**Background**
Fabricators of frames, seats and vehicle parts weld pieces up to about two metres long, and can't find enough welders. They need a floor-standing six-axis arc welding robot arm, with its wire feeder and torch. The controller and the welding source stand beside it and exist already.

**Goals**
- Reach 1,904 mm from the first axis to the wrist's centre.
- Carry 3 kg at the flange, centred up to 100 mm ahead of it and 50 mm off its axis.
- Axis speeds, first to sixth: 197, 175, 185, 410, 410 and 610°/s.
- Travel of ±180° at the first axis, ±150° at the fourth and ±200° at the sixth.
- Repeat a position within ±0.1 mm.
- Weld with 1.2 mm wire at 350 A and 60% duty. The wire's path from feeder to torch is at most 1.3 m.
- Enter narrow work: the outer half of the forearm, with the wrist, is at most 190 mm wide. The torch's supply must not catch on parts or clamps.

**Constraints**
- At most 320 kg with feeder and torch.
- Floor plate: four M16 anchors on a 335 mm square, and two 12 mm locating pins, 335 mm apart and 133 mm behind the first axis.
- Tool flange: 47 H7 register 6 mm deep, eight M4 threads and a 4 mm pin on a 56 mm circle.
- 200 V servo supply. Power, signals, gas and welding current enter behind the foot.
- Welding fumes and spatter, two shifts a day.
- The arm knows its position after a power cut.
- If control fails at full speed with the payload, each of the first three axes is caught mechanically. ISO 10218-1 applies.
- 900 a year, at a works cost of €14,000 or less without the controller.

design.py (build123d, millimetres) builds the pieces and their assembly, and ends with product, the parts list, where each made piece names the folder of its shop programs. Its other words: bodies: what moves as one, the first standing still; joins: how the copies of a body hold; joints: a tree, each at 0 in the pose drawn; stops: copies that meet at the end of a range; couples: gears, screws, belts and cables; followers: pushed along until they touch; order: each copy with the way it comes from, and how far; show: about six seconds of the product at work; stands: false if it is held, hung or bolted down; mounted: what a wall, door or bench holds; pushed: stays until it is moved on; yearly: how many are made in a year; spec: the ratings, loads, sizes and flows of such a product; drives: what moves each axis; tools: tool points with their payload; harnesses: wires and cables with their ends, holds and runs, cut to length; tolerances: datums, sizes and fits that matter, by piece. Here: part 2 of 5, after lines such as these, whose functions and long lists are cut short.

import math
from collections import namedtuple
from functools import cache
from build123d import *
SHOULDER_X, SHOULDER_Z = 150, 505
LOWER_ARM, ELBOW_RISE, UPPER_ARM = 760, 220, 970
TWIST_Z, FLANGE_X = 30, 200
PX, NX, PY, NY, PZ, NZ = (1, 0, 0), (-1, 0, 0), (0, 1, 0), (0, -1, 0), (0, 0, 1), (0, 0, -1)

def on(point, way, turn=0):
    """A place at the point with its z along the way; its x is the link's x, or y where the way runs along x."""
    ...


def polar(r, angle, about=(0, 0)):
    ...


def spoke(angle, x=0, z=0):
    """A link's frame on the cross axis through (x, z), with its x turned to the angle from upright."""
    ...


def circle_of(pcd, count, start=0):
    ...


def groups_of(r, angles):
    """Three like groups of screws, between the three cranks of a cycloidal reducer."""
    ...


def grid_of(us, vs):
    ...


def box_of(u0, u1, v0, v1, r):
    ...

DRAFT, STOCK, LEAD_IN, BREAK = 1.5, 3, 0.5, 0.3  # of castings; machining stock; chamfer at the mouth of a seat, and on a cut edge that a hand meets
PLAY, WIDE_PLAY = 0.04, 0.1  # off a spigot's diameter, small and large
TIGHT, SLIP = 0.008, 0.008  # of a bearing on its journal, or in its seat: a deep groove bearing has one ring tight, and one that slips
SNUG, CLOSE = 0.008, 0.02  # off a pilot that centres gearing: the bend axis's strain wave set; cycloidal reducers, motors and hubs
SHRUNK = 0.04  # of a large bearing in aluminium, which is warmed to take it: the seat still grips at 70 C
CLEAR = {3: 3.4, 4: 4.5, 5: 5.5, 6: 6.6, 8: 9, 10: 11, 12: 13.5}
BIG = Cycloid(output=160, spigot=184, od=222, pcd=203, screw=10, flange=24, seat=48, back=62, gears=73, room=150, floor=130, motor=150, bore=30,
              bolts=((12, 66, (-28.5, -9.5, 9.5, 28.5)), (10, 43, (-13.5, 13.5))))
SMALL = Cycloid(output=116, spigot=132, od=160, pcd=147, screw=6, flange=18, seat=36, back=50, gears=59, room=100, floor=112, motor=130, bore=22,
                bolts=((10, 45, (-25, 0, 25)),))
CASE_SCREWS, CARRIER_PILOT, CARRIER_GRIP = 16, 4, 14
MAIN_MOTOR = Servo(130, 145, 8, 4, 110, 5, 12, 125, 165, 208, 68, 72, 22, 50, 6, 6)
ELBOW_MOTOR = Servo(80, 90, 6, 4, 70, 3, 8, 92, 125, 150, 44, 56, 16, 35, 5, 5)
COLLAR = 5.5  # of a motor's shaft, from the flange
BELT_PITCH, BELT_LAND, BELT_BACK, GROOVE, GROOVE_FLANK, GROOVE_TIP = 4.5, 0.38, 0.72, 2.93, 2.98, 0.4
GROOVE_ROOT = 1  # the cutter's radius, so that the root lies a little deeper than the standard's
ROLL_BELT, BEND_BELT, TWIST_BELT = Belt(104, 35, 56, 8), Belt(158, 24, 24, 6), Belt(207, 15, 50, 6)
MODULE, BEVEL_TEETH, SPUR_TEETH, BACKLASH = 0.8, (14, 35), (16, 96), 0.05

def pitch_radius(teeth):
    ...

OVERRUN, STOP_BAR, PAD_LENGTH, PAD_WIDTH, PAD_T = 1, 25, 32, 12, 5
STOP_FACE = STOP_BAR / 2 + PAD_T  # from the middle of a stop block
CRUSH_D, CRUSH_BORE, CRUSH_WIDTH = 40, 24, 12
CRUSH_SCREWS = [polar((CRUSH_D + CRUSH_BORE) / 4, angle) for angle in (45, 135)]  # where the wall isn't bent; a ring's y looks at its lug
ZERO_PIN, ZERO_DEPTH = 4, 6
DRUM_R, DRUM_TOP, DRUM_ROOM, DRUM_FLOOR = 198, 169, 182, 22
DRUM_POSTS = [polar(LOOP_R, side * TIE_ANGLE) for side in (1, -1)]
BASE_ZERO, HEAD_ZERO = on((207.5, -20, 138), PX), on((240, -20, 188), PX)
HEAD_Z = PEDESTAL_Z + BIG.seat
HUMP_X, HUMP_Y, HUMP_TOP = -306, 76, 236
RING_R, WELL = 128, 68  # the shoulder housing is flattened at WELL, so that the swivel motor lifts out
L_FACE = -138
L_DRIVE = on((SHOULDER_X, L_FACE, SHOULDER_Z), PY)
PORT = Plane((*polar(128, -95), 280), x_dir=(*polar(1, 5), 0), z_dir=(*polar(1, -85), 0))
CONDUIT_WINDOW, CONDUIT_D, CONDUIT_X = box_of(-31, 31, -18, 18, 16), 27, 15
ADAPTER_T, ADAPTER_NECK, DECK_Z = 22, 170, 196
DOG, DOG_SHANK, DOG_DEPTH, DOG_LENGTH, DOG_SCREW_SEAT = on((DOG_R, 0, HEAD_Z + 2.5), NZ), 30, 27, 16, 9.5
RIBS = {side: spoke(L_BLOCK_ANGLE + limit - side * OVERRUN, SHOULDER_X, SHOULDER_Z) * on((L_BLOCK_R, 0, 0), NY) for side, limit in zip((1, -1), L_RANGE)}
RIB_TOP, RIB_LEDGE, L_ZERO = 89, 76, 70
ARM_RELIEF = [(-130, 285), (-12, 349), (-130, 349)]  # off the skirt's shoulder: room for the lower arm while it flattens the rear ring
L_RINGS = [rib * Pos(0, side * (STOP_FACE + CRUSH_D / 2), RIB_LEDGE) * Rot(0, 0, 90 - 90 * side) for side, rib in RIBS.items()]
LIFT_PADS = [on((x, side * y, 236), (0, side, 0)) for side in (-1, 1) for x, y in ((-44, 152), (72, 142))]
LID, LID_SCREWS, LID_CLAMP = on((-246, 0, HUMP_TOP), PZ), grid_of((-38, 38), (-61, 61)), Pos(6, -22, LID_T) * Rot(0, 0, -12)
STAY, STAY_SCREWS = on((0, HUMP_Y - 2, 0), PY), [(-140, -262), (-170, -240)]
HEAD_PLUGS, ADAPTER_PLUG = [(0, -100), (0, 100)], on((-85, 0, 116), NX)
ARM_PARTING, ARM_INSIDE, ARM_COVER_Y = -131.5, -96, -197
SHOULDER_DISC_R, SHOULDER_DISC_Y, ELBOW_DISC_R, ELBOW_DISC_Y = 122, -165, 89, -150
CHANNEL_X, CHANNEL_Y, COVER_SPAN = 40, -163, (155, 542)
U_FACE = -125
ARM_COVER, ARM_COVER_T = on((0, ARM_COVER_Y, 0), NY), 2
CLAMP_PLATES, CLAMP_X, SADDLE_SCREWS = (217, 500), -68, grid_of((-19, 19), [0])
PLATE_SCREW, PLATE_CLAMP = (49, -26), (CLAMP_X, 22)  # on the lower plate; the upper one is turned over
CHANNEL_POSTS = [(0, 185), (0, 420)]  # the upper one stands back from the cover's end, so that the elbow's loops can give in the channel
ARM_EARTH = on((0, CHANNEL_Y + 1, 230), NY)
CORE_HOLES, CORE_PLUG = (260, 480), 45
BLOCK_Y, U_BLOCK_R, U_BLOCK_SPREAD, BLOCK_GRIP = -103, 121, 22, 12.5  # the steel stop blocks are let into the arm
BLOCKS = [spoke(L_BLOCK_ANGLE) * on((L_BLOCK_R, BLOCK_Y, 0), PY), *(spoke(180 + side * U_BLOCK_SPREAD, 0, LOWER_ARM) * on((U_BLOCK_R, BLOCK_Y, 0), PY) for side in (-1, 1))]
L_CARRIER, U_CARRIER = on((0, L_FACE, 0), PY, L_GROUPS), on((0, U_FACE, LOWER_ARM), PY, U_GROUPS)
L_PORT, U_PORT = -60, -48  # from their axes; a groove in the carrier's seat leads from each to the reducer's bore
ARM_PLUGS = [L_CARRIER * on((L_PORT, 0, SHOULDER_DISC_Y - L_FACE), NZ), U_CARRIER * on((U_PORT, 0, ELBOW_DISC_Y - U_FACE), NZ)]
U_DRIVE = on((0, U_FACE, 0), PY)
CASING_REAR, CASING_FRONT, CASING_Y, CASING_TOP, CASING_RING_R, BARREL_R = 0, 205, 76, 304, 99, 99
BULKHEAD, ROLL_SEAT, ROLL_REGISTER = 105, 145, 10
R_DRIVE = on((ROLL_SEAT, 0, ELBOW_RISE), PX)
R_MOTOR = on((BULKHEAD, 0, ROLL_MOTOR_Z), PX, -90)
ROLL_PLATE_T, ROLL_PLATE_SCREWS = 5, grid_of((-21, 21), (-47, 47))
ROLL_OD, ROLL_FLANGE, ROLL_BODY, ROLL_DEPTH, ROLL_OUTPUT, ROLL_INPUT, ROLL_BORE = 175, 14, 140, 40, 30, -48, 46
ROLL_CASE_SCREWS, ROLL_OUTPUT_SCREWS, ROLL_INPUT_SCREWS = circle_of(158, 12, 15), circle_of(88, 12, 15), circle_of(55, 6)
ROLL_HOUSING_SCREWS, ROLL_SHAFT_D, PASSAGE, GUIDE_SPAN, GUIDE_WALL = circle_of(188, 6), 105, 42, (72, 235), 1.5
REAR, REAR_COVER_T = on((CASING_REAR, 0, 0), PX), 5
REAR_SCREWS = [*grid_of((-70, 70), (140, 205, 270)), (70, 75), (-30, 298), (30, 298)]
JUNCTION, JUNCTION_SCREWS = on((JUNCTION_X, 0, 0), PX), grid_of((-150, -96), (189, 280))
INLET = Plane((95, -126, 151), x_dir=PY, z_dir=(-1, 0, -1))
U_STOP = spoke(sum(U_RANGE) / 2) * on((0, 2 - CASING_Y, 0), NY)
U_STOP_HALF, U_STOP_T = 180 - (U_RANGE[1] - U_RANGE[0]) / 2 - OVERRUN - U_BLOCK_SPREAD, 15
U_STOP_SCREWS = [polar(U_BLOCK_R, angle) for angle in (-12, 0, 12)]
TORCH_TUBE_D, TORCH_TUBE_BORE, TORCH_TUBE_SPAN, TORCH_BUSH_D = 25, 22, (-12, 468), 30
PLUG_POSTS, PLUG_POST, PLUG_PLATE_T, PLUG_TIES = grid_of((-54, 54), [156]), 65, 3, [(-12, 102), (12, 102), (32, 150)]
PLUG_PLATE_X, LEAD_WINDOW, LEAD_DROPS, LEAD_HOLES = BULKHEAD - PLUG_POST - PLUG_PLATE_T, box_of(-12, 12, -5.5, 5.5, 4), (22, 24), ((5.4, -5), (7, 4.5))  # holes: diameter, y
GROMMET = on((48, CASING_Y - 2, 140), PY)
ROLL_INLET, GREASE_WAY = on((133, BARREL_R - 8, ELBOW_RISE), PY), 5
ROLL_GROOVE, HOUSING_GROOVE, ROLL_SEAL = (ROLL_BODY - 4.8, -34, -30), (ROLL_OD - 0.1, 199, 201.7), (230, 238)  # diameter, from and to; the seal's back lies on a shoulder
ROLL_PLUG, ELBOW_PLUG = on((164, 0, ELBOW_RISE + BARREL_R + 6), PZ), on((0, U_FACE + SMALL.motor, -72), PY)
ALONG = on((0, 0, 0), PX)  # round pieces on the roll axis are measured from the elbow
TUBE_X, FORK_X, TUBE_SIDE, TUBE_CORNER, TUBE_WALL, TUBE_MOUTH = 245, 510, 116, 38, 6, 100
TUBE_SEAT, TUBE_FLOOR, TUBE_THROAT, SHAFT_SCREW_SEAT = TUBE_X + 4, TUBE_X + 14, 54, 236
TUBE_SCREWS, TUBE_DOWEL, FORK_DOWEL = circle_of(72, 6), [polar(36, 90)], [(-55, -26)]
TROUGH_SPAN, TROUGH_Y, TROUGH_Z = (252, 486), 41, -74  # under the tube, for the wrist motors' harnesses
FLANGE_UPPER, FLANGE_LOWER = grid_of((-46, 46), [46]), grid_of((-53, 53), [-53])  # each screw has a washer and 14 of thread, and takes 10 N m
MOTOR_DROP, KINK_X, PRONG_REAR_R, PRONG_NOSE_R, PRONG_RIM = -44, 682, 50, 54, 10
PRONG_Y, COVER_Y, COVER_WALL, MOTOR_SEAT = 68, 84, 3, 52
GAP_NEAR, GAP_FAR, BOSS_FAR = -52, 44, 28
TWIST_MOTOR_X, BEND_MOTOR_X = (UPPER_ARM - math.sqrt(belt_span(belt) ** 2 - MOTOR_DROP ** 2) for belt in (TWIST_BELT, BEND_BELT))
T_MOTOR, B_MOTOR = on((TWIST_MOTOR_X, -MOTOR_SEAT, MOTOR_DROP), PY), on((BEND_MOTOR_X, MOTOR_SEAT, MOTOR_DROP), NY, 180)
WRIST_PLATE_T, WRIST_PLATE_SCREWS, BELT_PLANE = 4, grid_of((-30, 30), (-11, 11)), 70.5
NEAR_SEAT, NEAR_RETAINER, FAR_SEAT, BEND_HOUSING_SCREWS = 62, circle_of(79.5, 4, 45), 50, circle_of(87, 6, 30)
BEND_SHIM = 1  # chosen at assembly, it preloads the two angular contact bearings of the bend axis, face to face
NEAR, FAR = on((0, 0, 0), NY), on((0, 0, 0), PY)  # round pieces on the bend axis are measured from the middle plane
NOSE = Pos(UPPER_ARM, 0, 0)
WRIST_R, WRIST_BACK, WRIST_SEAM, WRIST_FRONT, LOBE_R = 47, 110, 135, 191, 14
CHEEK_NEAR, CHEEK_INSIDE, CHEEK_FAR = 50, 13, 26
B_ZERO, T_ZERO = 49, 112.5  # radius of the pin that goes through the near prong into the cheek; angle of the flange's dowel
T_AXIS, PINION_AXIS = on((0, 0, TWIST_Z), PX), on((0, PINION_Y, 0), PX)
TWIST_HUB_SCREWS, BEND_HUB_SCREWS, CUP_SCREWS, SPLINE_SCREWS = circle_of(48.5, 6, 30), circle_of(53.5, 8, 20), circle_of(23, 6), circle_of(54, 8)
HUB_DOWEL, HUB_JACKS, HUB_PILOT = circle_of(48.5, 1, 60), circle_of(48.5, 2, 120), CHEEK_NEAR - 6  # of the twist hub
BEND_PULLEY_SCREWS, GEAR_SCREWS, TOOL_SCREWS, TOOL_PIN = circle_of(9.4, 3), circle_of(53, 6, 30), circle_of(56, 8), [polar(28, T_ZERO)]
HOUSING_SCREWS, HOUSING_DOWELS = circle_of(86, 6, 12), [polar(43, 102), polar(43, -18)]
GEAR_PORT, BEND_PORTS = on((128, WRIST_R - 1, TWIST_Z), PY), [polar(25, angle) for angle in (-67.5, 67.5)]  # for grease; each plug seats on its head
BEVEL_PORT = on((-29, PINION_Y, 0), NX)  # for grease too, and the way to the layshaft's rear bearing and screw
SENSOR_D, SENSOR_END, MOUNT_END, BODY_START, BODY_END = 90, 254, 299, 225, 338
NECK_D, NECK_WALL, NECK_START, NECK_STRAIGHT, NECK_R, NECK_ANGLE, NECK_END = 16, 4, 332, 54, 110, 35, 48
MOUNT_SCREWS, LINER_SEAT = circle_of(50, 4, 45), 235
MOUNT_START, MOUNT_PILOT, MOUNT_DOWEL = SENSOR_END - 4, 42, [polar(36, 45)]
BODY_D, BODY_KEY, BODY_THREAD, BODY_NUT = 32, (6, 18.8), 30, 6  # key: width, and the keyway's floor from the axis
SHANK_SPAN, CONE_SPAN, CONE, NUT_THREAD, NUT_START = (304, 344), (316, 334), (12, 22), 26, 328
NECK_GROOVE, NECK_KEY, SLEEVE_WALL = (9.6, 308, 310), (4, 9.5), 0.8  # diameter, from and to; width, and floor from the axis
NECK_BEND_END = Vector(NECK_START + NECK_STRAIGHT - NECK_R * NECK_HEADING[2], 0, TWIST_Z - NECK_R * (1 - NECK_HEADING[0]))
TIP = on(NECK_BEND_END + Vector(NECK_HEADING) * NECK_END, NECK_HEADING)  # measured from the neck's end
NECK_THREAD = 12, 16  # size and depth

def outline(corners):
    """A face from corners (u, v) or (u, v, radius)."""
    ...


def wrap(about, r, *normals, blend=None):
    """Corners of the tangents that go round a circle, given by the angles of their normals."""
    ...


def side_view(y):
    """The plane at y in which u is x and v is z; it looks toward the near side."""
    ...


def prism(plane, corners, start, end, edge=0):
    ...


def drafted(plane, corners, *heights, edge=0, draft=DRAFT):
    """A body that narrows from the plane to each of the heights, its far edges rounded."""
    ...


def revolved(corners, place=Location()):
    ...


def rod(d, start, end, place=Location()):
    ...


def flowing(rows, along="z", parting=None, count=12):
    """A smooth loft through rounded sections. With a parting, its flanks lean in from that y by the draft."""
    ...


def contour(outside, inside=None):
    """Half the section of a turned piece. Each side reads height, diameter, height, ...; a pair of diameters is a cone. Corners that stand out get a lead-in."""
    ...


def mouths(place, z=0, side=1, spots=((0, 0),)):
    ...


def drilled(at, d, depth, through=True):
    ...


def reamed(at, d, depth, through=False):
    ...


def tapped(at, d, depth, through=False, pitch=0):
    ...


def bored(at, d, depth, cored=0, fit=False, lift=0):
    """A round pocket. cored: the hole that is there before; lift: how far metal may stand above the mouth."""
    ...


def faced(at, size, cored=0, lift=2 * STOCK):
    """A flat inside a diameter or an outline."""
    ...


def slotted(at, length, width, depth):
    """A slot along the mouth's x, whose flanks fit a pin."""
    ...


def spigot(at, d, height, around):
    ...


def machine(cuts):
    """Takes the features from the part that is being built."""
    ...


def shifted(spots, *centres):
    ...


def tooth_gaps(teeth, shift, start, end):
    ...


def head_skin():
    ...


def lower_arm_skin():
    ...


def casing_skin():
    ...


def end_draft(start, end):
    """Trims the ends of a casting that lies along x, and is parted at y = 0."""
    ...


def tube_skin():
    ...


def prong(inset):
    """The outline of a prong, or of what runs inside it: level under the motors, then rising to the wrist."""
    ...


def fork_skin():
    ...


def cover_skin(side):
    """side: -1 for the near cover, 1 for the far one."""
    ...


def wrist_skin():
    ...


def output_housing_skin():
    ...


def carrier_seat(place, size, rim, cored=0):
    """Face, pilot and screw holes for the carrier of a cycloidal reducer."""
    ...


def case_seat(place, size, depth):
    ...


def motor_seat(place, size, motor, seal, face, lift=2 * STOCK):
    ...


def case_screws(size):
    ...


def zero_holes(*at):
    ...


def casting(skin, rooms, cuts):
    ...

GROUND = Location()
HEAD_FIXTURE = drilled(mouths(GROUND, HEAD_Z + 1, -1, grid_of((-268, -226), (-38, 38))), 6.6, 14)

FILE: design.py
HEAD_SIDE_FIXTURE = drilled([rib * Pos(14, side * 26, RIB_TOP) for side, rib in RIBS.items()] + mouths(NEAR, RIB_TOP, 1, grid_of((-22, 8), (428, 458))), 8, RIB_TOP + 1)
L_CASE_SEAT, L_MOTOR_SEAT = case_seat(L_DRIVE, BIG, 18.5), motor_seat(L_DRIVE, BIG, MAIN_MOTOR, 60, 2 * RING_R - 2, lift=18)
L_REGISTERS = L_CASE_SEAT[0], L_MOTOR_SEAT[1]  # too wide for the boring head, they are ground in line
HEAD_CUTS = [
    HEAD_FIXTURE, HEAD_SIDE_FIXTURE,
    faced(mouths(GROUND, HEAD_Z, -1), 420, 205),
    bored(mouths(GROUND, HEAD_Z, -1), BIG.od + 6, ADAPTER_T, BIG.spigot - 8),
    bored(mouths(GROUND, HEAD_Z + ADAPTER_T, -1), BIG.spigot, 8, BIG.spigot - 8, fit=True),
    tapped(mouths(GROUND, HEAD_Z + ADAPTER_T, -1, case_screws(BIG)), BIG.screw, 21),
    faced(mouths(GROUND, DECK_Z, -1, DRUM_POSTS), 16), tapped(mouths(GROUND, DECK_Z, -1, DRUM_POSTS), 6, 10),
    faced(mouths(L_DRIVE, BIG.seat, -1), 2 * RING_R + 4, BIG.room), *L_CASE_SEAT, *L_MOTOR_SEAT,
    tapped(mouths(L_DRIVE, BIG.motor, 1, HEAD_PLUGS), 10, BIG.motor - BIG.floor, through=True, pitch=1),
    faced([DOG], DOG_SHANK + 6), bored([DOG], DOG_SHANK, DOG_DEPTH, fit=True), tapped(mouths(DOG, -DOG_DEPTH), 6, 10),
    faced(LIFT_PADS, 25), tapped(LIFT_PADS, 12, 29, through=True),
    *(faced([seat], box_of(*sorted((inner * side, outer * side)), start, end, 8), lift=16) for side, seat in zip(RIBS, L_RINGS)
      for inner, outer, start, end in ((-28, 34, 0, CRUSH_D / 2), (-23, 5, -60, 16))),
    *(tapped(mouths(seat, 0, 1, CRUSH_SCREWS), 3, 9) for seat in L_RINGS),
    zero_holes(HEAD_ZERO, spoke(L_ZERO, SHOULDER_X, SHOULDER_Z) * on((RING_R - 1.5, -78, 0), PX)),
    faced(mouths(STAY), [(-200, -220, 10), (-152, -220, 10), (-123, -246, 10), (-123, -312, 10), (-200, -312, 10)]), tapped(mouths(STAY, 0, 1, STAY_SCREWS), 6, 9, through=True),
    faced(mouths(LID), box_of(-75, 50, -95, 95, 10), lift=9), tapped(mouths(LID, 0, 1, LID_SCREWS), 5, 11, through=True)]


@cache
def head_rooms():
    with BuildPart() as tub:  # round the swivel motor, up the column, back into the hump and down into the drum
        add(revolved([(0, 160), (BIG.od / 2, 160), (BIG.od / 2, HEAD_Z + ADAPTER_T - STOCK), (88, HEAD_Z + ADAPTER_T - STOCK), (88, 224), (143, 224, 5), (130, 262, 100), (112, 343), (0, 343)], Rot(0, 0, 180)))
        add([prism(Plane.XY, box_of(-130, 130, -130, -WELL, 0), 325, 350), prism(side_view(-WELL), shifted(ARM_RELIEF, (0, -13)), 0, 62)], mode=Mode.SUBTRACT)
        add(flowing([(224, 44, 172, -76, 72, 46), (260, 50, 180, -73, 57, 38), (310, 69, 191, -70, 35, 24), (368, 76, 214, -69, 16, 14)], count=7))
        add(revolved([(124, 160), (DRUM_ROOM, 160), (DRUM_ROOM, 180), (174, DECK_Z - 1, 6), (124, DECK_Z - 1, 14)]))
        add(prism(side_view(0), [(HUMP_X + 11, 185, 6), (-126, 185, 6), (-126, 228), (-100, 228), (-100, 294), (-130, 294, 20), (-186, HUMP_TOP - 10, 20), (HUMP_X + 11, HUMP_TOP - 10, 6)], -65, 65))
        add(prism(Plane(LID), box_of(-32, 32, -50, 50, 10), -20, 14))
        add(prism(Plane.XY, box_of(-168, -80, -42, 52, 16), 240, 345))
        add(prism(Plane.XY, box_of(-88, WELL, -WELL, 60, 4), 330, 660))
        add(prism(PORT, CONDUIT_WINDOW, -32, 26))
    with BuildPart() as gears:
        add(revolved([(0, BIG.seat - 10), (BIG.room / 2, BIG.seat - 10), (BIG.room / 2, 78), (112, 78, 6), (112, BIG.floor, 6), (26, BIG.floor), (26, BIG.motor + 10), (0, BIG.motor + 10)], L_DRIVE))
        split(bisect_by=Plane.YZ.offset(WELL + 6.5))
    return tub.part, gears.part


def make_swivel_head():
    return casting(head_skin(), head_rooms(), HEAD_CUTS)


def plate_spots(spot):
    """Where a spot of the two clamp plates lies on the arm."""
    return [(spot[0], z + side * spot[1]) for z, side in zip(CLAMP_PLATES, (1, -1))]


ARM_COVER_SCREWS = plate_spots(PLATE_SCREW) + plate_spots(shifted([PLATE_CLAMP], SADDLE_SCREWS[1])[0])
CORE_SEATS = [on((0, -90, z), PY) for z in CORE_HOLES]
ARM_FIXTURE = drilled(mouths(ARM_COVER, ARM_COVER_Y - CHANNEL_Y, 1, grid_of((-11, 11), CORE_HOLES)), 6.6, 11)
# The arm is too long for the machining centre: both shallow registers get their finish pass in one set-up on the gantry
LOWER_ARM_CUTS = [
    ARM_FIXTURE,
    *carrier_seat(L_CARRIER, BIG, BIG.od + 1), *carrier_seat(U_CARRIER, SMALL, SMALL.od + 1),
    faced(CORE_SEATS, CORE_PLUG + 8, CORE_PLUG - 6), bored(CORE_SEATS, CORE_PLUG, 8, CORE_PLUG - 6, fit=True),
    faced(BLOCKS, box_of(-PAD_LENGTH / 2 - 4, PAD_LENGTH / 2 + 4, -(STOP_BAR + WIDE_PLAY) / 2, (STOP_BAR + WIDE_PLAY) / 2, 4), lift=14), tapped(BLOCKS, 12, 21),
    zero_holes(spoke(L_ZERO) * on((SHOULDER_DISC_R, -138, 0), PX), on((-ELBOW_DISC_R, -128, LOWER_ARM), NX)),
    *(bored(mouths(place, face, -1, groups_of(r, angles)), 1.5 * m + 2.5, -face - CARRIER_GRIP, lift=2)
      for place, size, face in ((L_CARRIER, BIG, SHOULDER_DISC_Y - L_FACE), (U_CARRIER, SMALL, ELBOW_DISC_Y - U_FACE)) for m, r, angles in size.bolts),
    tapped(ARM_PLUGS, 10, 14, pitch=1), drilled(ARM_PLUGS, 9, L_FACE - SHOULDER_DISC_Y),
    *(faced(mouths(place, -3), box_of(port - 6, -4, -6, 6, 5), lift=3) for place, port in ((L_CARRIER, L_PORT), (U_CARRIER, U_PORT))),
    faced(mouths(ARM_COVER), box_of(-110, 110, 122, 578, 25)), tapped(mouths(ARM_COVER, 0, 1, ARM_COVER_SCREWS), 5, 12),
    faced(mouths(ARM_COVER, ARM_COVER_Y - CHANNEL_Y - 1, 1, CHANNEL_POSTS), 16),
    tapped(mouths(ARM_COVER, ARM_COVER_Y - CHANNEL_Y - 1, 1, CHANNEL_POSTS), 6, 11, through=True),
    faced([ARM_EARTH], 26), tapped([ARM_EARTH], 4, 11, through=True)]


@cache
def lower_arm_rooms():
    with BuildPart() as room:
        add(flowing([(172, -56, 56, -153, -104, 8), (250, -49, 49, -153, -100, 8), (400, -47, 47, -153, -100, 8), (545, -47, 47, -152, -102, 8), (615, -53, 54, -140, -106, 8)]))
        add([rod(CORE_PLUG - 6, -20, 10, seat) for seat in CORE_SEATS])
    return [room.part]


def make_lower_arm():
    return casting(lower_arm_skin(), lower_arm_rooms(), LOWER_ARM_CUTS)


def stop_seat(margin, corner):
    """The flat under the elbow stop, with room for its eyes to spread."""
    inner, outer = U_BLOCK_R - PAD_LENGTH / 2 - margin, U_BLOCK_R + PAD_LENGTH / 2 + margin
    (a, b), (c, d) = (polar(STOP_FACE - margin, U_STOP_HALF - 90, polar(r, U_STOP_HALF)) for r in (inner, outer))
    return [(a, -b, corner), (c, -d, corner), *wrap((0, 0), outer + 2, -29, 29, blend=outer - 10), (c, d, corner), (a, b, corner), *wrap((0, 0), inner, -29, 29, blend=inner - 10)]


REAR_OUTLINE = [(-65, 58, 12), (48, 58, 4), (54, 60, 4), (75, 60, 4), (75, 303, 8), (-75, 303, 8), (-75, 132, 4), (-65, 132, 2)]
CASING_POSTS = [on((BULKHEAD, y, z), NX) for y, z in PLUG_POSTS]
BULKHEAD_BOSSES = mouths(R_MOTOR, 0, -1, ROLL_PLATE_SCREWS) + CASING_POSTS
CASING_CUTS = [
    faced(mouths(U_DRIVE, SMALL.seat, -1), 2 * CASING_RING_R + 2, SMALL.room), *case_seat(U_DRIVE, SMALL, 14),
    *motor_seat(U_DRIVE, SMALL, ELBOW_MOTOR, 40, box_of(-46, 46, -44, 86, 8)),
    tapped([ELBOW_PLUG], 10, SMALL.motor - SMALL.floor, through=True, pitch=1),
    faced([U_STOP], stop_seat(4, 4), lift=4), tapped(mouths(U_STOP, 0, 1, U_STOP_SCREWS), 10, 18, through=True), zero_holes(on((1.5 - CASING_RING_R, -80, 0), NX)),
    faced([GROMMET], 40), bored([GROMMET], 28, 12),
    faced(mouths(R_DRIVE, CASING_FRONT - ROLL_SEAT), 2 * BARREL_R + 3, ROLL_OD - 4, lift=35),
    bored(mouths(R_DRIVE, CASING_FRONT - ROLL_SEAT), ROLL_OD + 3, ROLL_REGISTER, ROLL_BODY - 8, fit=True),
    bored(mouths(R_DRIVE, CASING_FRONT - ROLL_SEAT - ROLL_REGISTER), ROLL_OD + 2, CASING_FRONT - ROLL_SEAT - ROLL_REGISTER, ROLL_BODY - 8),
    bored(mouths(R_DRIVE), ROLL_BODY, ROLL_DEPTH + 3, ROLL_BODY - 8, fit=True),
    tapped(mouths(R_DRIVE, 0, 1, ROLL_CASE_SCREWS), 6, 13), tapped(mouths(R_DRIVE, CASING_FRONT - ROLL_SEAT, 1, ROLL_HOUSING_SCREWS), 5, 11),
    faced(mouths(REAR, 0, -1), [(-66, -59, 10), (100, -59, 10), (100, -330, 10), (-100, -330, 10), (-100, -102, 10), (-66, -102)], lift=7),
    tapped(mouths(REAR, 0, -1, REAR_SCREWS), 5, 12),
    faced(BULKHEAD_BOSSES, 18, lift=4), tapped(BULKHEAD_BOSSES, 5, 10),
    faced(mouths(JUNCTION, 0, -1), box_of(-180, -86, -315, -168, 10), lift=7), tapped(mouths(JUNCTION, 0, -1, JUNCTION_SCREWS), 4, 8, through=True),
    faced([ROLL_INLET], 18, lift=10), tapped([ROLL_INLET], 10, 10, pitch=1), drilled([ROLL_INLET], GREASE_WAY, ROLL_INLET.position.Y - ROLL_BODY / 2 + 1),
    faced([ROLL_PLUG], 50), tapped([ROLL_PLUG], 10, 18, through=True, pitch=1)]


@cache
def casing_rooms():
    with BuildPart() as pocket:  # under the roll reducer and in the junction box: they leave an even wall round its grease room
        add(prism(side_view(0), [(121, 60, 5), (136, 60, 5), (174, 103, 8), (174, 126, 5), (121, 144, 5)], -66, 66))
        add(prism(Plane.XY, [(70, -78), (70, -156), (136, -156, 5), (168.5, -78, 4)], 120, 300)
            & prism(side_view(0), [(80, 177, 5), (124, 133, 5), (180, 133), (180, 289), (80, 289)], 70, 160))
        add(rod(ROLL_OD + 17, -30, 40, R_DRIVE), mode=Mode.SUBTRACT)
    with BuildPart() as dry:
        add(prism(Plane.YZ, box_of(-65, 65, 57, 293, 11), -110, BULKHEAD + 2))
        add([rod(15, -4, 2.5, boss) for boss in BULKHEAD_BOSSES], mode=Mode.SUBTRACT)
        add([rod(20, -18, 0, boss) for boss in mouths(U_STOP, 0, 1, U_STOP_SCREWS)], mode=Mode.SUBTRACT)
        add(prism(Plane.YZ, box_of(-67.5, 30, 57.5, 130, 3), -110, CASING_REAR - 1))
        add(revolved([(0, 95), (ROLL_BODY / 2 - STOCK, 95), (ROLL_BODY / 2 - STOCK, ROLL_SEAT + STOCK), (ROLL_OD / 2 - 1.5, ROLL_SEAT + STOCK), (ROLL_OD / 2 - 1.5, 225), (0, 225)], on((0, 0, ELBOW_RISE), PX)))
        add(prism(Plane.YZ, [(-34, 57.5, 4), (34, 57.5, 4), (34, 123, 4), (-34, 123, 4), (-34, 110, 2), (-42, 106, 3), (-42, 72, 3), (-34, 68, 2)], 95, 201))
        add([prism(Plane.YZ, box_of(-34, 34, 66, 112, 4), 195, 229), prism(Plane.YZ, box_of(-42, 0, 72, 106, 3), 195, 216)])
        add(prism(side_view(0), [(128, 66), (106, 18, 8), (106, -10, 8), (134, -33, 8), (194, 30, 8), (168, 66)], -50, 4))
        add(pocket.part)
        add(prism(side_view(0), [(103, -9, 3), (177, 86, 5), (160, 104), (121, 66), (121, 48), (89, 48, 3)], 10, 62))
        add(prism(Plane.XY, [(80, -40), (80, -156, 5), (136, -156, 5), (156, -108, 5), (100, -84, 8), (100, -40)], 176, 289))
        add(prism(Plane(JUNCTION), box_of(-146, -100, 196, 273, 8), -14, 12))
        add(prism(INLET, CONDUIT_WINDOW, -23, 11))
    with BuildPart() as gears:
        add(revolved([(0, SMALL.seat - 10), (SMALL.room / 2, SMALL.seat - 10), (SMALL.room / 2, 61), (88, 61, 6), (88, SMALL.floor, 6), (16, SMALL.floor), (16, SMALL.motor + 10), (0, SMALL.motor + 10)], U_DRIVE))
        split(bisect_by=Plane.XY.offset(SMALL.room / 2 + 0.5), keep=Keep.BOTTOM)
    return dry.part, gears.part


def make_elbow_casing():
    return casting(casing_skin(), casing_rooms(), CASING_CUTS)


TUBE_BACK_FACE = faced(mouths(ALONG, TUBE_FLOOR), 90, TUBE_THROAT, lift=5)  # for the washers

TUBE_CUTS = [
    faced(mouths(ALONG, TUBE_X, -1), 150, 40), bored(mouths(ALONG, TUBE_X, -1), ROLL_SHAFT_D, TUBE_SEAT - TUBE_X, 40, fit=True),
    drilled(mouths(ALONG, TUBE_SEAT, -1, TUBE_SCREWS), CLEAR[8], TUBE_FLOOR - TUBE_SEAT), TUBE_BACK_FACE,
    reamed(mouths(ALONG, TUBE_SEAT, -1, TUBE_DOWEL), 6, 12, through=True), reamed(mouths(ALONG, FORK_X, 1, FORK_DOWEL), 4, 6), zero_holes(on((TUBE_X + 9, 0, 62.5), PZ)),
    faced(mouths(ALONG, FORK_X), 180, TUBE_MOUTH - 8), bored(mouths(ALONG, FORK_X), TUBE_MOUTH, 20, TUBE_MOUTH - 8, fit=True),
    tapped(mouths(ALONG, FORK_X, 1, FLANGE_UPPER), 6, 16), drilled(mouths(ALONG, FORK_X, 1, FLANGE_LOWER), CLEAR[6], 14),
    faced(mouths(on((FORK_X - 14, 0, -46.6), NZ), 0, 1, grid_of([0], (-56, 56))), box_of(-8, 0, -12, 12, 3), lift=16)]


@cache
def tube_rooms():
    h = TUBE_SIDE / 2 - TUBE_WALL
    with BuildPart() as room:
        add(flowing([(TUBE_FLOOR + 2, -h - 3, h + 3, -h - 3, h + 3, 49), (TUBE_X + 55, -h, h, -h, h, TUBE_CORNER - TUBE_WALL), (FORK_X - 18, -h, h, -h, h, TUBE_CORNER - TUBE_WALL)], "x"))
        add([rod(TUBE_THROAT, TUBE_X - 10, TUBE_X + 20, ALONG), rod(TUBE_MOUTH - 6, FORK_X - 25, FORK_X + 10, ALONG)])
        add(prism(Plane.YZ, box_of(TUBE_WALL - TROUGH_Y, TROUGH_Y - TUBE_WALL, TROUGH_Z + TUBE_WALL + 1, -24, 5), TUBE_FLOOR + 2, TROUGH_SPAN[1] - 8))
    return [room.part]


def make_extension_tube():
    return casting(tube_skin(), tube_rooms(), TUBE_CUTS)


def cover_screws(side):
    """Mouths on the prong's rim; the far prong has none at its nose, where the bend housing sits."""
    rim = outline(prong(PRONG_RIM / 2)).outer_wire()
    spots = sorted((v.X, v.Y) for x in (628, 728, 830, 924) for edge in rim.edges() for v in edge.find_intersection_points(Axis((x, 0, 0), PY)))
    spots += [(TWIST_MOTOR_X - PRONG_REAR_R + PRONG_RIM / 2, MOTOR_DROP)] + [(UPPER_ARM + PRONG_NOSE_R - PRONG_RIM / 2, 0)] * (side < 0)
    return [on((x, side * PRONG_Y, z), (0, side, 0)) for x, z in spots]


def side_face(side, y, way):
    """The joint face of a prong or its cover."""
    return faced([on((0, side * y, 0), (0, way, 0))], [(x, -way * z, r) for x, z, r in prong(-8)], lift=5)


COVER_GRIP, HOLDER_SPAN, HOLDER_SCREWS = 5, (TORCH_TUBE_SPAN[1] - 18, FORK_X - 4 - PLUG_PLATE_T, FORK_X - 4), circle_of(81, 3, 90)
# Under the torch cable a hatch lies over the plugs of both wrist motors
FORK_HATCH, FORK_HATCH_SCREWS, FORK_WINDOW = on((628, 0, -7), PZ), grid_of((-69, 69), (-26, 26)), box_of(-63, 63, -33, 33, 6)
# The channel's floor runs on through the fork's mouth, and sinks to the tube holder's bell. Under it the leads reach their motors, shut off from fumes and spatter
FORK_FLOOR, MOTOR_ROOM_X, MOTOR_ROOM_Z, MOUTH_SPAN, LEAD_ROOF, LEAD_ROOF_T = -5, 540, -12, (FORK_X - 14, FORK_X + 42), -17.5, 5
MOUTH_FLOOR = [(MOUTH_SPAN[0], LEAD_ROOF), (FORK_X, LEAD_ROOF), (MOTOR_ROOM_X, MOTOR_ROOM_Z), (MOUTH_SPAN[1], MOTOR_ROOM_Z),
               (MOUTH_SPAN[1], FORK_FLOOR), (FORK_X, LEAD_ROOF + LEAD_ROOF_T), (MOUTH_SPAN[0], LEAD_ROOF + LEAD_ROOF_T)]
# With the wrist bent down, the torch cable arches out of the fork. Its guard stands on the flats beside the channel, and its walls sink between the prongs
GUARD_SEAT, GUARD_SCREWS, GUARD_SPAN, GUARD_Y, GUARD_LOW = on((606, 0, 39), PZ), grid_of((-16, 16), (-47, 47)), (576, 906), 35, 22
GUARD_TOP = (570, 60), (700, 76), (785, 82), (912, 68)  # x and height of its crown
NEAR_BORE = bored(mouths(NOSE * NEAR, NEAR_SEAT), 72 - SHRUNK, 11, 64, fit=True)
# Three screws hold the fork on the machine's plate, through both prongs; the holes lie under the covers, one in a bead of the bridge
FORK_HOLES, BEAD_D = [(626, -17), (626, -76), (828, -53)], 17
FORK_FIXTURE = drilled(mouths(NEAR, 60, 1, FORK_HOLES) + mouths(NEAR, -60, -1, FORK_HOLES), 8, 60)
FORK_CUTS = [
    FORK_FIXTURE,
    reamed(mouths(ALONG, FORK_X, -1, FORK_DOWEL), 4, 6), reamed(mouths(NOSE * NEAR, PRONG_Y, 1, [(0, -B_ZERO)]), ZERO_PIN, PRONG_Y + GAP_NEAR, through=True),
    faced(mouths(ALONG, FORK_X - 4, -1), 180), spigot(mouths(ALONG, FORK_X - 4, -1), TUBE_MOUTH - PLAY, 4, 180), tapped(mouths(ALONG, FORK_X - 4, -1, HOLDER_SCREWS), 4, 11),
    faced([FORK_HATCH], box_of(-88, 92, -37, 37, 8), lift=12), tapped(mouths(FORK_HATCH, 0, 1, FORK_HATCH_SCREWS), 3, 5, through=True),
    drilled(mouths(ALONG, FORK_X, -1, FLANGE_UPPER), CLEAR[6], 15), tapped(mouths(ALONG, FORK_X, -1, FLANGE_LOWER), 6, 16, through=True),
    faced(mouths(on((FORK_X + 14, 0, GUARD_SEAT.position.Z), PZ), 0, 1, grid_of([0], (-53, 53))), box_of(0, 125, -17, 17, 4.5), lift=24),
    tapped(mouths(GUARD_SEAT, 0, 1, GUARD_SCREWS), 4, 8),
    *(cut for side in (-1, 1) for cut in (side_face(side, PRONG_Y, side), tapped(cover_screws(side), 4, 8))),
    *(cut for motor in (T_MOTOR, B_MOTOR) for cut in (faced(mouths(motor, 0, -1), box_of(-39, 39, -23, 23, 14), lift=16), tapped(mouths(motor, 0, -1, WRIST_PLATE_SCREWS), 4, 9, through=True))),
    faced(mouths(NOSE * NEAR, NEAR_SEAT), 87, 64), NEAR_BORE,
    tapped(mouths(NOSE * NEAR, NEAR_SEAT, 1, NEAR_RETAINER), 3, 10, through=True),
    faced(mouths(NOSE * FAR, FAR_SEAT), 97, 64, lift=18), bored(mouths(NOSE * FAR, FAR_SEAT), 78 - SHRUNK, FAR_SEAT - BOSS_FAR + 1, 64, fit=True),
    tapped(mouths(NOSE * FAR, FAR_SEAT, 1, BEND_HOUSING_SCREWS), 4, 9)]


@cache
def fork_rooms():
    outer = PRONG_Y + 10
    with BuildPart() as gap:  # between the prongs, over and under the bridge
        add(prism(side_view(0), [(712, 90), (712, -68, 6), (835, -50, 3), (836, -57, 3), (716, -76, 6), (716, -120), (1060, -120), (1060, 90)], -GAP_FAR, -GAP_NEAR))
        add(revolved([(0, BOSS_FAR), (50, BOSS_FAR, 3), (52, GAP_FAR + 1), (0, GAP_FAR + 1)], NOSE * FAR), mode=Mode.SUBTRACT)
        add(rod(BEAD_D, -outer, outer, NEAR * Pos(FORK_HOLES[2])), mode=Mode.SUBTRACT)
        add(prism(side_view(0), [(822, -70, 3), (840, -70, 3), (930, -12, 3), (926, -3, 3)], -GAP_FAR - 4, 5 - GAP_FAR, edge=2), mode=Mode.SUBTRACT)  # rib up to the far boss
    with BuildPart() as near:  # the twist belt's pocket
        add(prism(side_view(0), prong(PRONG_RIM), MOTOR_SEAT + 2, outer))
        add(prism(Plane.XY, [(700, -50), (708, -59), (915, -59), (921, -NEAR_SEAT - 2), (1050, -NEAR_SEAT - 2), (1050, -50)], -120, 90), mode=Mode.SUBTRACT)
    with BuildPart() as mouth:
        add(rod(66, *MOUTH_SPAN, ALONG))
        add(prism(side_view(0), MOUTH_FLOOR, -outer, outer), mode=Mode.SUBTRACT)
    with BuildPart() as room:
        add(gap.part)
        add(prism(Plane.YZ, box_of(-38, 38, FORK_FLOOR, 110, 14), FORK_X + 24, 720))  # the torch cable's channel
        add([mouth.part, prism(Plane(FORK_HATCH), FORK_WINDOW, -8, 12)])
        add(prism(side_view(0), [(MOTOR_ROOM_X, MOTOR_ROOM_Z, 3), (MOTOR_ROOM_X, -72, 20), (575, -86, 20), (704, -86, 6), (704, MOTOR_ROOM_Z, 3)], -43, 43))
        add([prism(side_view(0), box_of(x - 23, x + 23, MOTOR_DROP - 22, -13, 4), -58, 58) for x in (TWIST_MOTOR_X, BEND_MOTOR_X)])
        add(rod(66, -outer, outer, NOSE * FAR))
        add([near.part, prism(side_view(0), prong(PRONG_RIM), -outer, -MOTOR_SEAT - 2)])
    return [room.part]


def make_fork():
    return casting(fork_skin(), fork_rooms(), FORK_CUTS)


def cover_cuts(side):
    return [side_face(side, PRONG_Y, -side), faced([m * Pos(0, 0, COVER_GRIP) for m in cover_screws(side)], 7.4, lift=COVER_Y - PRONG_Y - COVER_GRIP + 1),
            drilled([m * Pos(0, 0, COVER_GRIP) for m in cover_screws(side)], CLEAR[4], COVER_GRIP + 2)]


def make_near_cover():
    return casting(cover_skin(-1), [], cover_cuts(-1))


def make_far_cover():
    return casting(cover_skin(1), [], cover_cuts(1))


def guard_body(inset):
    """The guard's outside, or the room at a distance inside it."""
    return flowing([(x, -20 - inset, top - inset, inset - GUARD_Y, GUARD_Y - inset, 22 - inset) for x, top in GUARD_TOP], "x", 0)


@cache
def cable_guard_skin():
    x, z = GUARD_SEAT.position.X, GUARD_SEAT.position.Z
    with BuildPart() as skin:
        add(guard_body(0))
        add(drafted(side_view(0), box_of(x - 27, x + 27, z - STOCK, z + COVER_GRIP + 2, 4), 57, -57))  # feet
        add(end_draft(*GUARD_SPAN), mode=Mode.INTERSECT)
        add(prism(Plane.XY, box_of(GUARD_SPAN[0] - 10, GUARD_SPAN[1] + 10, -GUARD_Y - 5, GUARD_Y + 5, 0), -40, GUARD_LOW), mode=Mode.SUBTRACT)
    return skin.part


CABLE_GUARD_CUTS = [
    faced(mouths(GUARD_SEAT, 0, -1, grid_of([0], (-49, 49))), box_of(-32, 32, -13, 13, 4)),
    faced(mouths(GUARD_SEAT, COVER_GRIP, 1, GUARD_SCREWS), 9), drilled(mouths(GUARD_SEAT, COVER_GRIP, 1, GUARD_SCREWS), CLEAR[4], COVER_GRIP + 2)]


def cable_guard_rooms():
    return [guard_body(COVER_WALL)]


def make_cable_guard():
    return casting(cable_guard_skin(), cable_guard_rooms(), CABLE_GUARD_CUTS)


GEAR_ROOM, BEVEL_ROOM, PINION_BEARINGS = 121, 42, (24, 116)  # the rear bearing locates the layshaft, the front one floats in its seat
BEVEL_BORE = bored(mouths(NEAR, CHEEK_NEAR), BEVEL_ROOM, CHEEK_NEAR - CHEEK_INSIDE + 1, fit=True)  # goes through, so that both trunnions' seats are bored in line; a cap shuts it
WRIST_CUTS = [
    faced(mouths(T_AXIS, WRIST_SEAM), 130, 50), bored(mouths(T_AXIS, WRIST_SEAM), 79.4, WRIST_SEAM - GEAR_ROOM, 50),
    bored(mouths(T_AXIS, GEAR_ROOM), 64, 2, 50), bored(mouths(T_AXIS, GEAR_ROOM - 2), 58, 30, fit=True),
    bored(mouths(PINION_AXIS, WRIST_SEAM), 21, WRIST_SEAM - GEAR_ROOM), bored(mouths(PINION_AXIS, GEAR_ROOM), 19 + SLIP, 5.5, fit=True),
    drilled(mouths(PINION_AXIS, PINION_BEARINGS[1]), 12, PINION_BEARINGS[1] - PINION_BEARINGS[0] - 4),
    faced([BEVEL_PORT], 52), bored([BEVEL_PORT], 18.5, BEVEL_ROOM / 2 - BEVEL_PORT.position.X), tapped([BEVEL_PORT], 20, 11, through=True, pitch=1.5),
    bored(mouths(PINION_AXIS, BEVEL_ROOM / 2, -1), 16 - 2 * TIGHT, PINION_BEARINGS[0] + 5 - BEVEL_ROOM / 2, fit=True),
    tapped(mouths(T_AXIS, WRIST_SEAM, 1, HOUSING_SCREWS), 4, 10), reamed(mouths(T_AXIS, WRIST_SEAM, 1, HOUSING_DOWELS), 4, 6),
    faced(mouths(NEAR, CHEEK_NEAR), 70), BEVEL_BORE, tapped(mouths(NEAR, CHEEK_NEAR, 1, TWIST_HUB_SCREWS), 3, 9), reamed(mouths(NEAR, CHEEK_NEAR, 1, HUB_DOWEL), 3, 5),
    faced(mouths(FAR, CHEEK_FAR), 70), bored(mouths(FAR, CHEEK_FAR), 44, 10, fit=True), tapped(mouths(FAR, CHEEK_FAR, 1, BEND_HUB_SCREWS), 3, 9, through=True),
    faced([GEAR_PORT], 11), tapped([GEAR_PORT], 6, 7, through=True), zero_holes(on((B_ZERO, -48.5, 0), NY))]


def wrist_rooms():
    return [rod(34, WRIST_BACK - 6, WRIST_SEAM + 10, T_AXIS)]


def make_wrist_body():
    return casting(wrist_skin(), wrist_rooms(), WRIST_CUTS)


FLANGE_BEARINGS, HOUSING_LENGTH = (140, 172), WRIST_FRONT - WRIST_SEAM
# One dowel locates the housing; the other clocks it, in a slot that points at the first
SLOT_WAY = Vector(HOUSING_DOWELS[0]) - Vector(HOUSING_DOWELS[1])
DOWEL_SLOT = T_AXIS * Pos(HOUSING_DOWELS[1]) * Rot(0, 0, math.degrees(math.atan2(SLOT_WAY.Y, SLOT_WAY.X)))
OUTPUT_HOUSING_CUTS = [
    faced(mouths(T_AXIS, WRIST_SEAM, -1), 130, 66), bored(mouths(T_AXIS, WRIST_SEAM, -1), 78 - SHRUNK, FLANGE_BEARINGS[0] + 10 - WRIST_SEAM, 66, fit=True),
    bored(mouths(T_AXIS, FLANGE_BEARINGS[0] + 10, -1), 73, 23, 66),
    reamed(mouths(T_AXIS, WRIST_SEAM, -1, HOUSING_DOWELS[:1]), 4, 6), slotted(mouths(DOWEL_SLOT, WRIST_SEAM, -1), 6, 4, 6),
    faced(mouths(T_AXIS, WRIST_FRONT), 130, 66), bored(mouths(T_AXIS, WRIST_FRONT), 78 - SHRUNK, WRIST_FRONT - FLANGE_BEARINGS[1], 66, fit=True),
    zero_holes(T_AXIS * Pos(*polar(43, T_ZERO), WRIST_FRONT)),
    *(drilled(mouths(T_AXIS, x, side, HOUSING_SCREWS), CLEAR[4], HOUSING_LENGTH / 2) for x, side in ((WRIST_SEAM, -1), (WRIST_FRONT, 1)))]


def output_housing_rooms():
    return [rod(68, WRIST_SEAM - 10, WRIST_FRONT + 10, T_AXIS)]


def make_output_housing():
    return casting(output_housing_skin(), output_housing_rooms(), OUTPUT_HOUSING_CUTS)


# ================================================================ turned pieces but for roll housing, flange and torch
Round = namedtuple("Round", "outside inside cuts threads grooves", defaults=(None, (), (), ()))
Thread = namedtuple("Thread", "d mouth end male")  # on the piece's axis; a male one ends in an undercut at its shoulder
FINE_PITCH, UNDERCUT, UNDERCUT_DEPTH = 1, 2, 0.75


def round_piece(sizes, *others):
    with BuildPart() as piece:
        revolve(Plane.XZ * outline(contour(sizes.outside, sizes.inside)), Axis.Z)
        machine(sizes.cuts)
        for d, mouth, end, male in sizes.threads:
            low, high = sorted((end + math.copysign(UNDERCUT, mouth - end) if male else mouth, end))
            add(revolved(box_of(d / 2 - UNDERCUT_DEPTH, d / 2, low, high, 0)) if male else rod(d, low, high), mode=Mode.SUBTRACT)
        for d, start, end in sizes.grooves:
            add(revolved(box_of(d / 2, d, start, end, 0)), mode=Mode.SUBTRACT)
        if others:
            add(others, mode=Mode.SUBTRACT)
    return piece.part


def from_top(z, spots):
    return mouths(GROUND, z, 1, spots)


def from_below(z, spots):
    return mouths(GROUND, z, -1, spots)


def from_side(r, z, angle=0):
    return [Rot(0, 0, angle) * on((r, 0, z), PX)]


ROLL_OUTPUT_X = ROLL_SEAT + ROLL_OUTPUT
ROLL_HOUSING = Round((196, ROLL_OD + 3 - WIDE_PLAY, CASING_FRONT, 198, 213, (170, 160), 234, (160, 146), 242), (196, 168, CASING_FRONT, 140, 228, 125, ROLL_SEAL[1], 112, 242),
                     [drilled(from_below(CASING_FRONT, ROLL_HOUSING_SCREWS), CLEAR[5], 8), zero_holes(*from_side(83.5, 222, 90))], grooves=[HOUSING_GROOVE])
ROLL_SHAFT = Round((ROLL_OUTPUT_X - 3, 70 - PLAY, ROLL_OUTPUT_X, ROLL_SHAFT_D - WIDE_PLAY, TUBE_SEAT), (ROLL_OUTPUT_X - 3, 45.1, GUIDE_SPAN[1], PASSAGE, TUBE_SEAT),
                   [bored(from_top(TUBE_SEAT, ROLL_OUTPUT_SCREWS), 11, TUBE_SEAT - SHAFT_SCREW_SEAT), drilled(from_top(SHAFT_SCREW_SEAT, ROLL_OUTPUT_SCREWS), 6.8, SHAFT_SCREW_SEAT - ROLL_OUTPUT_X),
                    tapped(from_top(TUBE_SEAT, TUBE_SCREWS), 8, 16), reamed(from_top(TUBE_SEAT, TUBE_DOWEL), 6, 9)])
BELL_MOUTH = TORCH_TUBE_SPAN[1], (TORCH_TUBE_BORE, 23), 481, (23, 26.5), 494, (26.5, 33), HOLDER_SPAN[2]  # the torch cable leaves its tube over a radius of about 120
TUBE_HOLDER = Round((HOLDER_SPAN[0], 36, HOLDER_SPAN[1], 91, HOLDER_SPAN[2]), (HOLDER_SPAN[0], TORCH_TUBE_D + 0.2, *BELL_MOUTH),
                    [drilled(from_top(HOLDER_SPAN[2], HOLDER_SCREWS), CLEAR[4], PLUG_PLATE_T), faced(from_top(HOLDER_SPAN[1] - 0.3, [(0, -LEAD_DROPS[1])]), LEAD_WINDOW, lift=4)])
BEND_HUB = Round((16.5, 44 - CLOSE, CHEEK_FAR, 65, 30, 60 + TIGHT, 40), (16.5, 0, 19, 14, 20, 16 - TIGHT, CHEEK_FAR, 47, 40),
                 [drilled(from_below(CHEEK_FAR, BEND_HUB_SCREWS), CLEAR[3], 14), tapped(from_below(16.5, CUP_SCREWS), 4, 9.5, through=True)])
BEND_HOUSING = Round((40, 78 - SHRUNK - SNUG, FAR_SEAT, 95, 55, 70, 60.5, 34, 64.5), (40, 73, 41, 62, 50.4, 60, 53.9, 48, 55.5, 28 - TIGHT, 63, 25.5, 64.5),
                     [drilled(from_top(55, BEND_HOUSING_SCREWS), CLEAR[4], 5), tapped(from_top(60.5, SPLINE_SCREWS), 3, 6.6, through=True), tapped(from_top(60.5, BEND_PORTS), 6, 6.6, through=True)])
BEND_SHAFT = Round((20, 8 - SLIP, 54.2, 18, 56, 15 - SLIP, 65.2), None,
                   [tapped(from_top(65.2, BEND_PULLEY_SCREWS), 3, 6.5), faced(from_side(3.5, 37.5), box_of(-9, 9, -2.5, 2.5, 2.2), lift=1)])
NEAR_BEARING = NEAR_SEAT - BEND_SHIM - 9
# The bearing next to the bevel pinion locates it, the other floats. The pinion slips out to change its shim, and the mesh is set before the near bearing goes on.
TWIST_HUB = Round((HUB_PILOT, BEVEL_ROOM - CLOSE, CHEEK_NEAR, 60, NEAR_BEARING, 55 + TIGHT, NEAR_SEAT, 24, 65), (HUB_PILOT, 30, 48.5, 16 - TIGHT, 54, 14, 59.5, 16 + SLIP, 65),
                  [drilled(from_top(NEAR_SEAT, TWIST_HUB_SCREWS), CLEAR[3], 12), reamed(from_top(NEAR_SEAT, HUB_DOWEL), 3, 12, through=True), tapped(from_top(NEAR_SEAT, HUB_JACKS), 3, 12, through=True)])
# The output gear is a scissor gear: six springs, each half in either part, turn the split gear against the pinion's other flanks with 3.2 N m.
SHIFT, PINION_SPAN, GEAR_SPAN, SPLIT_SPAN = 0.3, (GEAR_ROOM, 133.5), (123, 129.5), (129.5, 133.5)
SPRING_R, SPRING_D, SPRING_WIRE, SPRING_FITTED, SPRING_FREE, POCKET_HALF = 33.8, 2.5, 0.5, 8, 9.8, 2
SPRING_SEATS = [Rot(0, 0, angle) * Pos(SPRING_R, 0, SPLIT_SPAN[0]) for angle in range(0, 360, 60)]
GEAR_PIN = [polar(34, 30)]  # in a wider hole of the split gear: it keeps the springs wound until the pinion is in
GEAR_HUB, GEAR_SLEEVE, SLEEVE_START, GEAR_SEAL = 63, 45, 114, 117.5
FLANGE_SHIM, BEVEL_SHIM = 2, 0.5  # chosen at assembly: one preloads the flange's bearings back to back, two set the bevel gears' mesh
HUB_END, WHEEL_SPAN, WHEEL_FLAT = FLANGE_BEARINGS[0] - FLANGE_SHIM, (5.5, PINION_BEARINGS[0] - BEVEL_SHIM), 3
PINION_D, GEAR_D = (MODULE * (teeth + 2 + 2 * shift) for teeth, shift in zip(SPUR_TEETH, (SHIFT, -SHIFT)))


def pinion_shaft(stock):
    """stock: what is left on a diameter for grinding."""
    rear, front = 8 - SLIP + stock, 10 + TIGHT + stock
    return Round((WHEEL_SPAN[0] + 0.5, rear, PINION_BEARINGS[0] + 5, 9.8, PINION_BEARINGS[1] - 2, (9.8, front), PINION_BEARINGS[1] - 1, front, GEAR_ROOM, PINION_D, PINION_SPAN[1]), None,
                 [faced(from_side(WHEEL_FLAT - 0.01, 13, 180), box_of(-9, 9, -9, 9, 2.2), lift=2), tapped(from_below(WHEEL_SPAN[0] + 0.5, [(0, 0)]), 3, 8)])


def spring_pockets(side, inner):
    """Each holds one end of its spring, and leaves the other free."""
    corners = box_of(inner, POCKET_HALF, -SPRING_FITTED / 2, SPRING_FREE + 0.2 - SPRING_FITTED / 2, 1)
    return faced([mouths(seat, -side * (SPRING_D / 2 + 0.05), side)[0] for seat in SPRING_SEATS], corners, lift=2)


def output_gear(stock):
    """stock: what is left on a diameter for grinding."""
    return Round((SLEEVE_START, GEAR_SLEEVE + stock, GEAR_SPAN[0], GEAR_D, GEAR_SPAN[1], GEAR_HUB - PLAY + stock, HUB_END), (SLEEVE_START, PASSAGE, GEAR_SEAT, GEAR_REGISTER - stock, HUB_END),
                 [bored(from_below(GEAR_SPAN[0], GEAR_SCREWS), 7.5, GEAR_SCREW_SEAT - GEAR_SPAN[0]), drilled(from_top(GEAR_SEAT, GEAR_SCREWS), CLEAR[4], GEAR_SEAT - GEAR_SCREW_SEAT),
                  spring_pockets(1, -POCKET_HALF), drilled(from_below(GEAR_SPAN[0], GEAR_PIN), 2, GEAR_SPAN[1] - GEAR_SPAN[0])])


def split_gear(stock):
    return Round((SPLIT_SPAN[0], GEAR_D, SPLIT_SPAN[1], 69, HUB_END - WIDE_PLAY), (SPLIT_SPAN[0], GEAR_HUB - stock, HUB_END - WIDE_PLAY),
                 [spring_pockets(-1, -2 * POCKET_HALF), drilled(from_below(SPLIT_SPAN[0], GEAR_PIN), 2.5, 2, through=False)])


GEAR_SEAT, GEAR_SCREW_SEAT, GEAR_REGISTER = HUB_END - 2, 127.5, 60.04
PINION_SHAFT, OUTPUT_GEAR, SPLIT_GEAR = pinion_shaft(0), output_gear(0), split_gear(0)
# The tool flange: an inner fit of 47 H7, 6 deep, eight M4 and a pin hole.
FLANGE_SHAFT = Round((GEAR_SEAT, 60 + TIGHT, FLANGE_BEARINGS[1] + 10, 65, 195.5, 72, FLANGE_X), (GEAR_SEAT, PASSAGE, FLANGE_X - 6, 47, FLANGE_X),
                     [tapped(from_below(GEAR_SEAT, GEAR_SCREWS), 4, 11), tapped(from_top(FLANGE_X, TOOL_SCREWS), 4, 8), reamed(from_top(FLANGE_X, TOOL_PIN), 4, 6)])
CABLE_RETAINER = Round((92, 57, 109, 58.16, GEAR_ROOM - 2, 63.6, 122.5), (92, (50, PASSAGE), 102, PASSAGE, SLEEVE_START - 1, GEAR_SLEEVE + 1, GEAR_SEAL, 52, 122.5))
TORCH_MOUNT = Round((MOUNT_START, MOUNT_PILOT - CLOSE, SENSOR_END, 86, 262, (78, 68), 291, (68, 60), MOUNT_END), (MOUNT_START, BODY_D, MOUNT_END),
                    [bored(from_top(MOUNT_END, MOUNT_SCREWS), 8, 22), drilled(from_below(SENSOR_END, MOUNT_SCREWS), CLEAR[4], 23), reamed(from_below(SENSOR_END, MOUNT_DOWEL), 4, 6)])
NECK_SHANK = Round((SHANK_SPAN[0], CONE[0] - PLAY, CONE_SPAN[0], (CONE[0] - PLAY, CONE[1] - PLAY), CONE_SPAN[1], CONE[1] - PLAY, SHANK_SPAN[1]), (SHANK_SPAN[0], 6.5, NECK_START, NECK_D + 0.1, SHANK_SPAN[1]),
                   [faced(from_side(NECK_KEY[1], NECK_START), box_of(-NECK_KEY[0] / 2, NECK_KEY[0] / 2, -8, 8, 1.5), lift=2)], grooves=[NECK_GROOVE])
# The wearing pieces unscrew: holder from neck, insulator from holder, nozzle from insulator. The gas flows round the liner, and leaves by the cross holes.
TIP_HOLDER = Round((-14, 12, 0, NECK_D, 14, 12, 30, 10.5, 56), (-14, 5, 56),
                   [tapped(from_top(56, [(0, 0)]), 6, 10), drilled(from_below(-14, [(0, 0)]), 6.5, 55, through=False), drilled(from_side(5.5, 38), 3, 11)], [Thread(12, -14, 0, True), Thread(12, 30, 14, True)])
GAS_NOZZLE = Round((16, 21, 58, (21, 17), 82), (16, 17, 58, (17, 14), 70, 14, 82), threads=[Thread(18, 16, 32, False)])


def make_roll_housing():
    return round_piece(ROLL_HOUSING)


def make_roll_shaft():
    return round_piece(ROLL_SHAFT)


def make_guide_tube():
    with BuildPart() as tube:
        with BuildSketch(Plane.XY.offset(GUIDE_SPAN[0])):
            Circle(PASSAGE / 2 + GUIDE_WALL)
            Circle(PASSAGE / 2, mode=Mode.SUBTRACT)
        extrude(amount=GUIDE_SPAN[1] - GUIDE_SPAN[0])
    return tube.part


def make_torch_tube():
    with BuildPart() as tube:
        with BuildSketch(Plane.XY.offset(TORCH_TUBE_SPAN[0])):
            Circle(TORCH_TUBE_D / 2)
            Circle(TORCH_TUBE_BORE / 2, mode=Mode.SUBTRACT)
        extrude(amount=TORCH_TUBE_SPAN[1] - TORCH_TUBE_SPAN[0])
    return tube.part


def make_tube_holder():
    return round_piece(TUBE_HOLDER)


def make_bend_hub():
    return round_piece(BEND_HUB)


def make_bend_housing():
    return round_piece(BEND_HOUSING)


def make_bend_shaft():
    return round_piece(BEND_SHAFT)


def make_twist_hub():
    return round_piece(TWIST_HUB)


def make_pinion_shaft():
    return round_piece(PINION_SHAFT, *tooth_gaps(SPUR_TEETH[0], SHIFT, *PINION_SPAN))


def make_output_gear():
    return round_piece(OUTPUT_GEAR, *tooth_gaps(SPUR_TEETH[1], -SHIFT, *GEAR_SPAN))


def make_split_gear():
    return round_piece(SPLIT_GEAR, *tooth_gaps(SPUR_TEETH[1], -SHIFT, *SPLIT_SPAN))


def make_gear_spring():
    return ring(SPRING_D - 2 * SPRING_WIRE, SPRING_D, SPRING_FITTED)


def make_flange_shaft():
    return round_piece(FLANGE_SHAFT)


def make_cable_retainer():
    return round_piece(CABLE_RETAINER)


def make_torch_mount():
    return round_piece(TORCH_MOUNT, prism(Plane.XY, box_of(0, BODY_KEY[1], -BODY_KEY[0] / 2, BODY_KEY[0] / 2, 0), MOUNT_START, MOUNT_END))


def along_neck(d, bore, start, beyond):
    """A tube on the neck's centre line, from x = start to a length beyond the neck's end."""
    last = (TIP * Pos(0, 0, beyond)).position
    with BuildPart() as tube:
        with BuildLine(Plane.XZ) as path:
            straight = Line((start, TWIST_Z), (NECK_START + NECK_STRAIGHT, TWIST_Z))
            bend = RadiusArc(straight @ 1, (NECK_BEND_END.X, NECK_BEND_END.Z), NECK_R)
            Line(bend @ 1, (last.X, last.Z))
        with BuildSketch(Plane(T_AXIS).offset(start)):
            Circle(d / 2)
            Circle(bore / 2, mode=Mode.SUBTRACT)
        sweep(path=path.line)
    return tube.part


def make_torch_neck():
    with BuildPart() as neck:
        add(along_neck(NECK_D, NECK_D - 2 * NECK_WALL, NECK_START, 0))
        machine([tapped([TIP], *NECK_THREAD, pitch=FINE_PITCH)])
    return neck.part


def make_tip_holder():
    return round_piece(TIP_HOLDER)


def make_neck_shank():
    return round_piece(NECK_SHANK)


def make_gas_nozzle():
    return round_piece(GAS_NOZZLE)


# ---------------------------------------------------------------- pulleys
# The short roll belt has a rim on each pulley, on opposite sides. The wrist's four pulleys have a rim inside, and a flange under their screws outside.
TOOTH_SPAN, FLANGE_T = (BELT_PLANE - 3.5, BELT_PLANE + 3.5), 1.5
FLANGE_D = {BEND_BELT.driver: 38, TWIST_BELT.driver: 26, TWIST_BELT.driven: 75}
Pulley = namedtuple("Pulley", "teeth start end blank key", defaults=(None,))


def pulley_d(teeth):
    return round(2 * (pitch_radius(teeth) - BELT_LAND), 2)


def groove_side(teeth, inset=0):
    """One side of a groove, or a line at a distance inside it: where root, flank and tip end."""
    rim, flank_centre = pulley_d(teeth) / 2, Vector(pitch_radius(teeth), -GROOVE / 2)
    to_root = Vector(polar(1, 180 - math.degrees(math.asin(GROOVE / 2 / (GROOVE_FLANK - GROOVE_ROOT)))))
    a, b, c = rim - GROOVE_TIP, flank_centre.length, GROOVE_FLANK + GROOVE_TIP
    to_tip = flank_centre.normalized().rotate(Axis.Z, math.degrees(math.acos((a * a + b * b - c * c) / (2 * a * b))))
    return [flank_centre + toward * (GROOVE_FLANK - inset) for toward in (to_root, (to_tip * a - flank_centre) / c)] + [to_tip * (rim + inset)]


def wrist_motor_pulley(teeth):
    start, end = (MOTOR_SEAT - y for y in TOOTH_SPAN)
    return Pulley(teeth, start, end, Round((end, pulley_d(teeth), start, FLANGE_D[teeth], start + FLANGE_T, 13, -COLLAR), (end, 8, -COLLAR)), (2, 5.1))
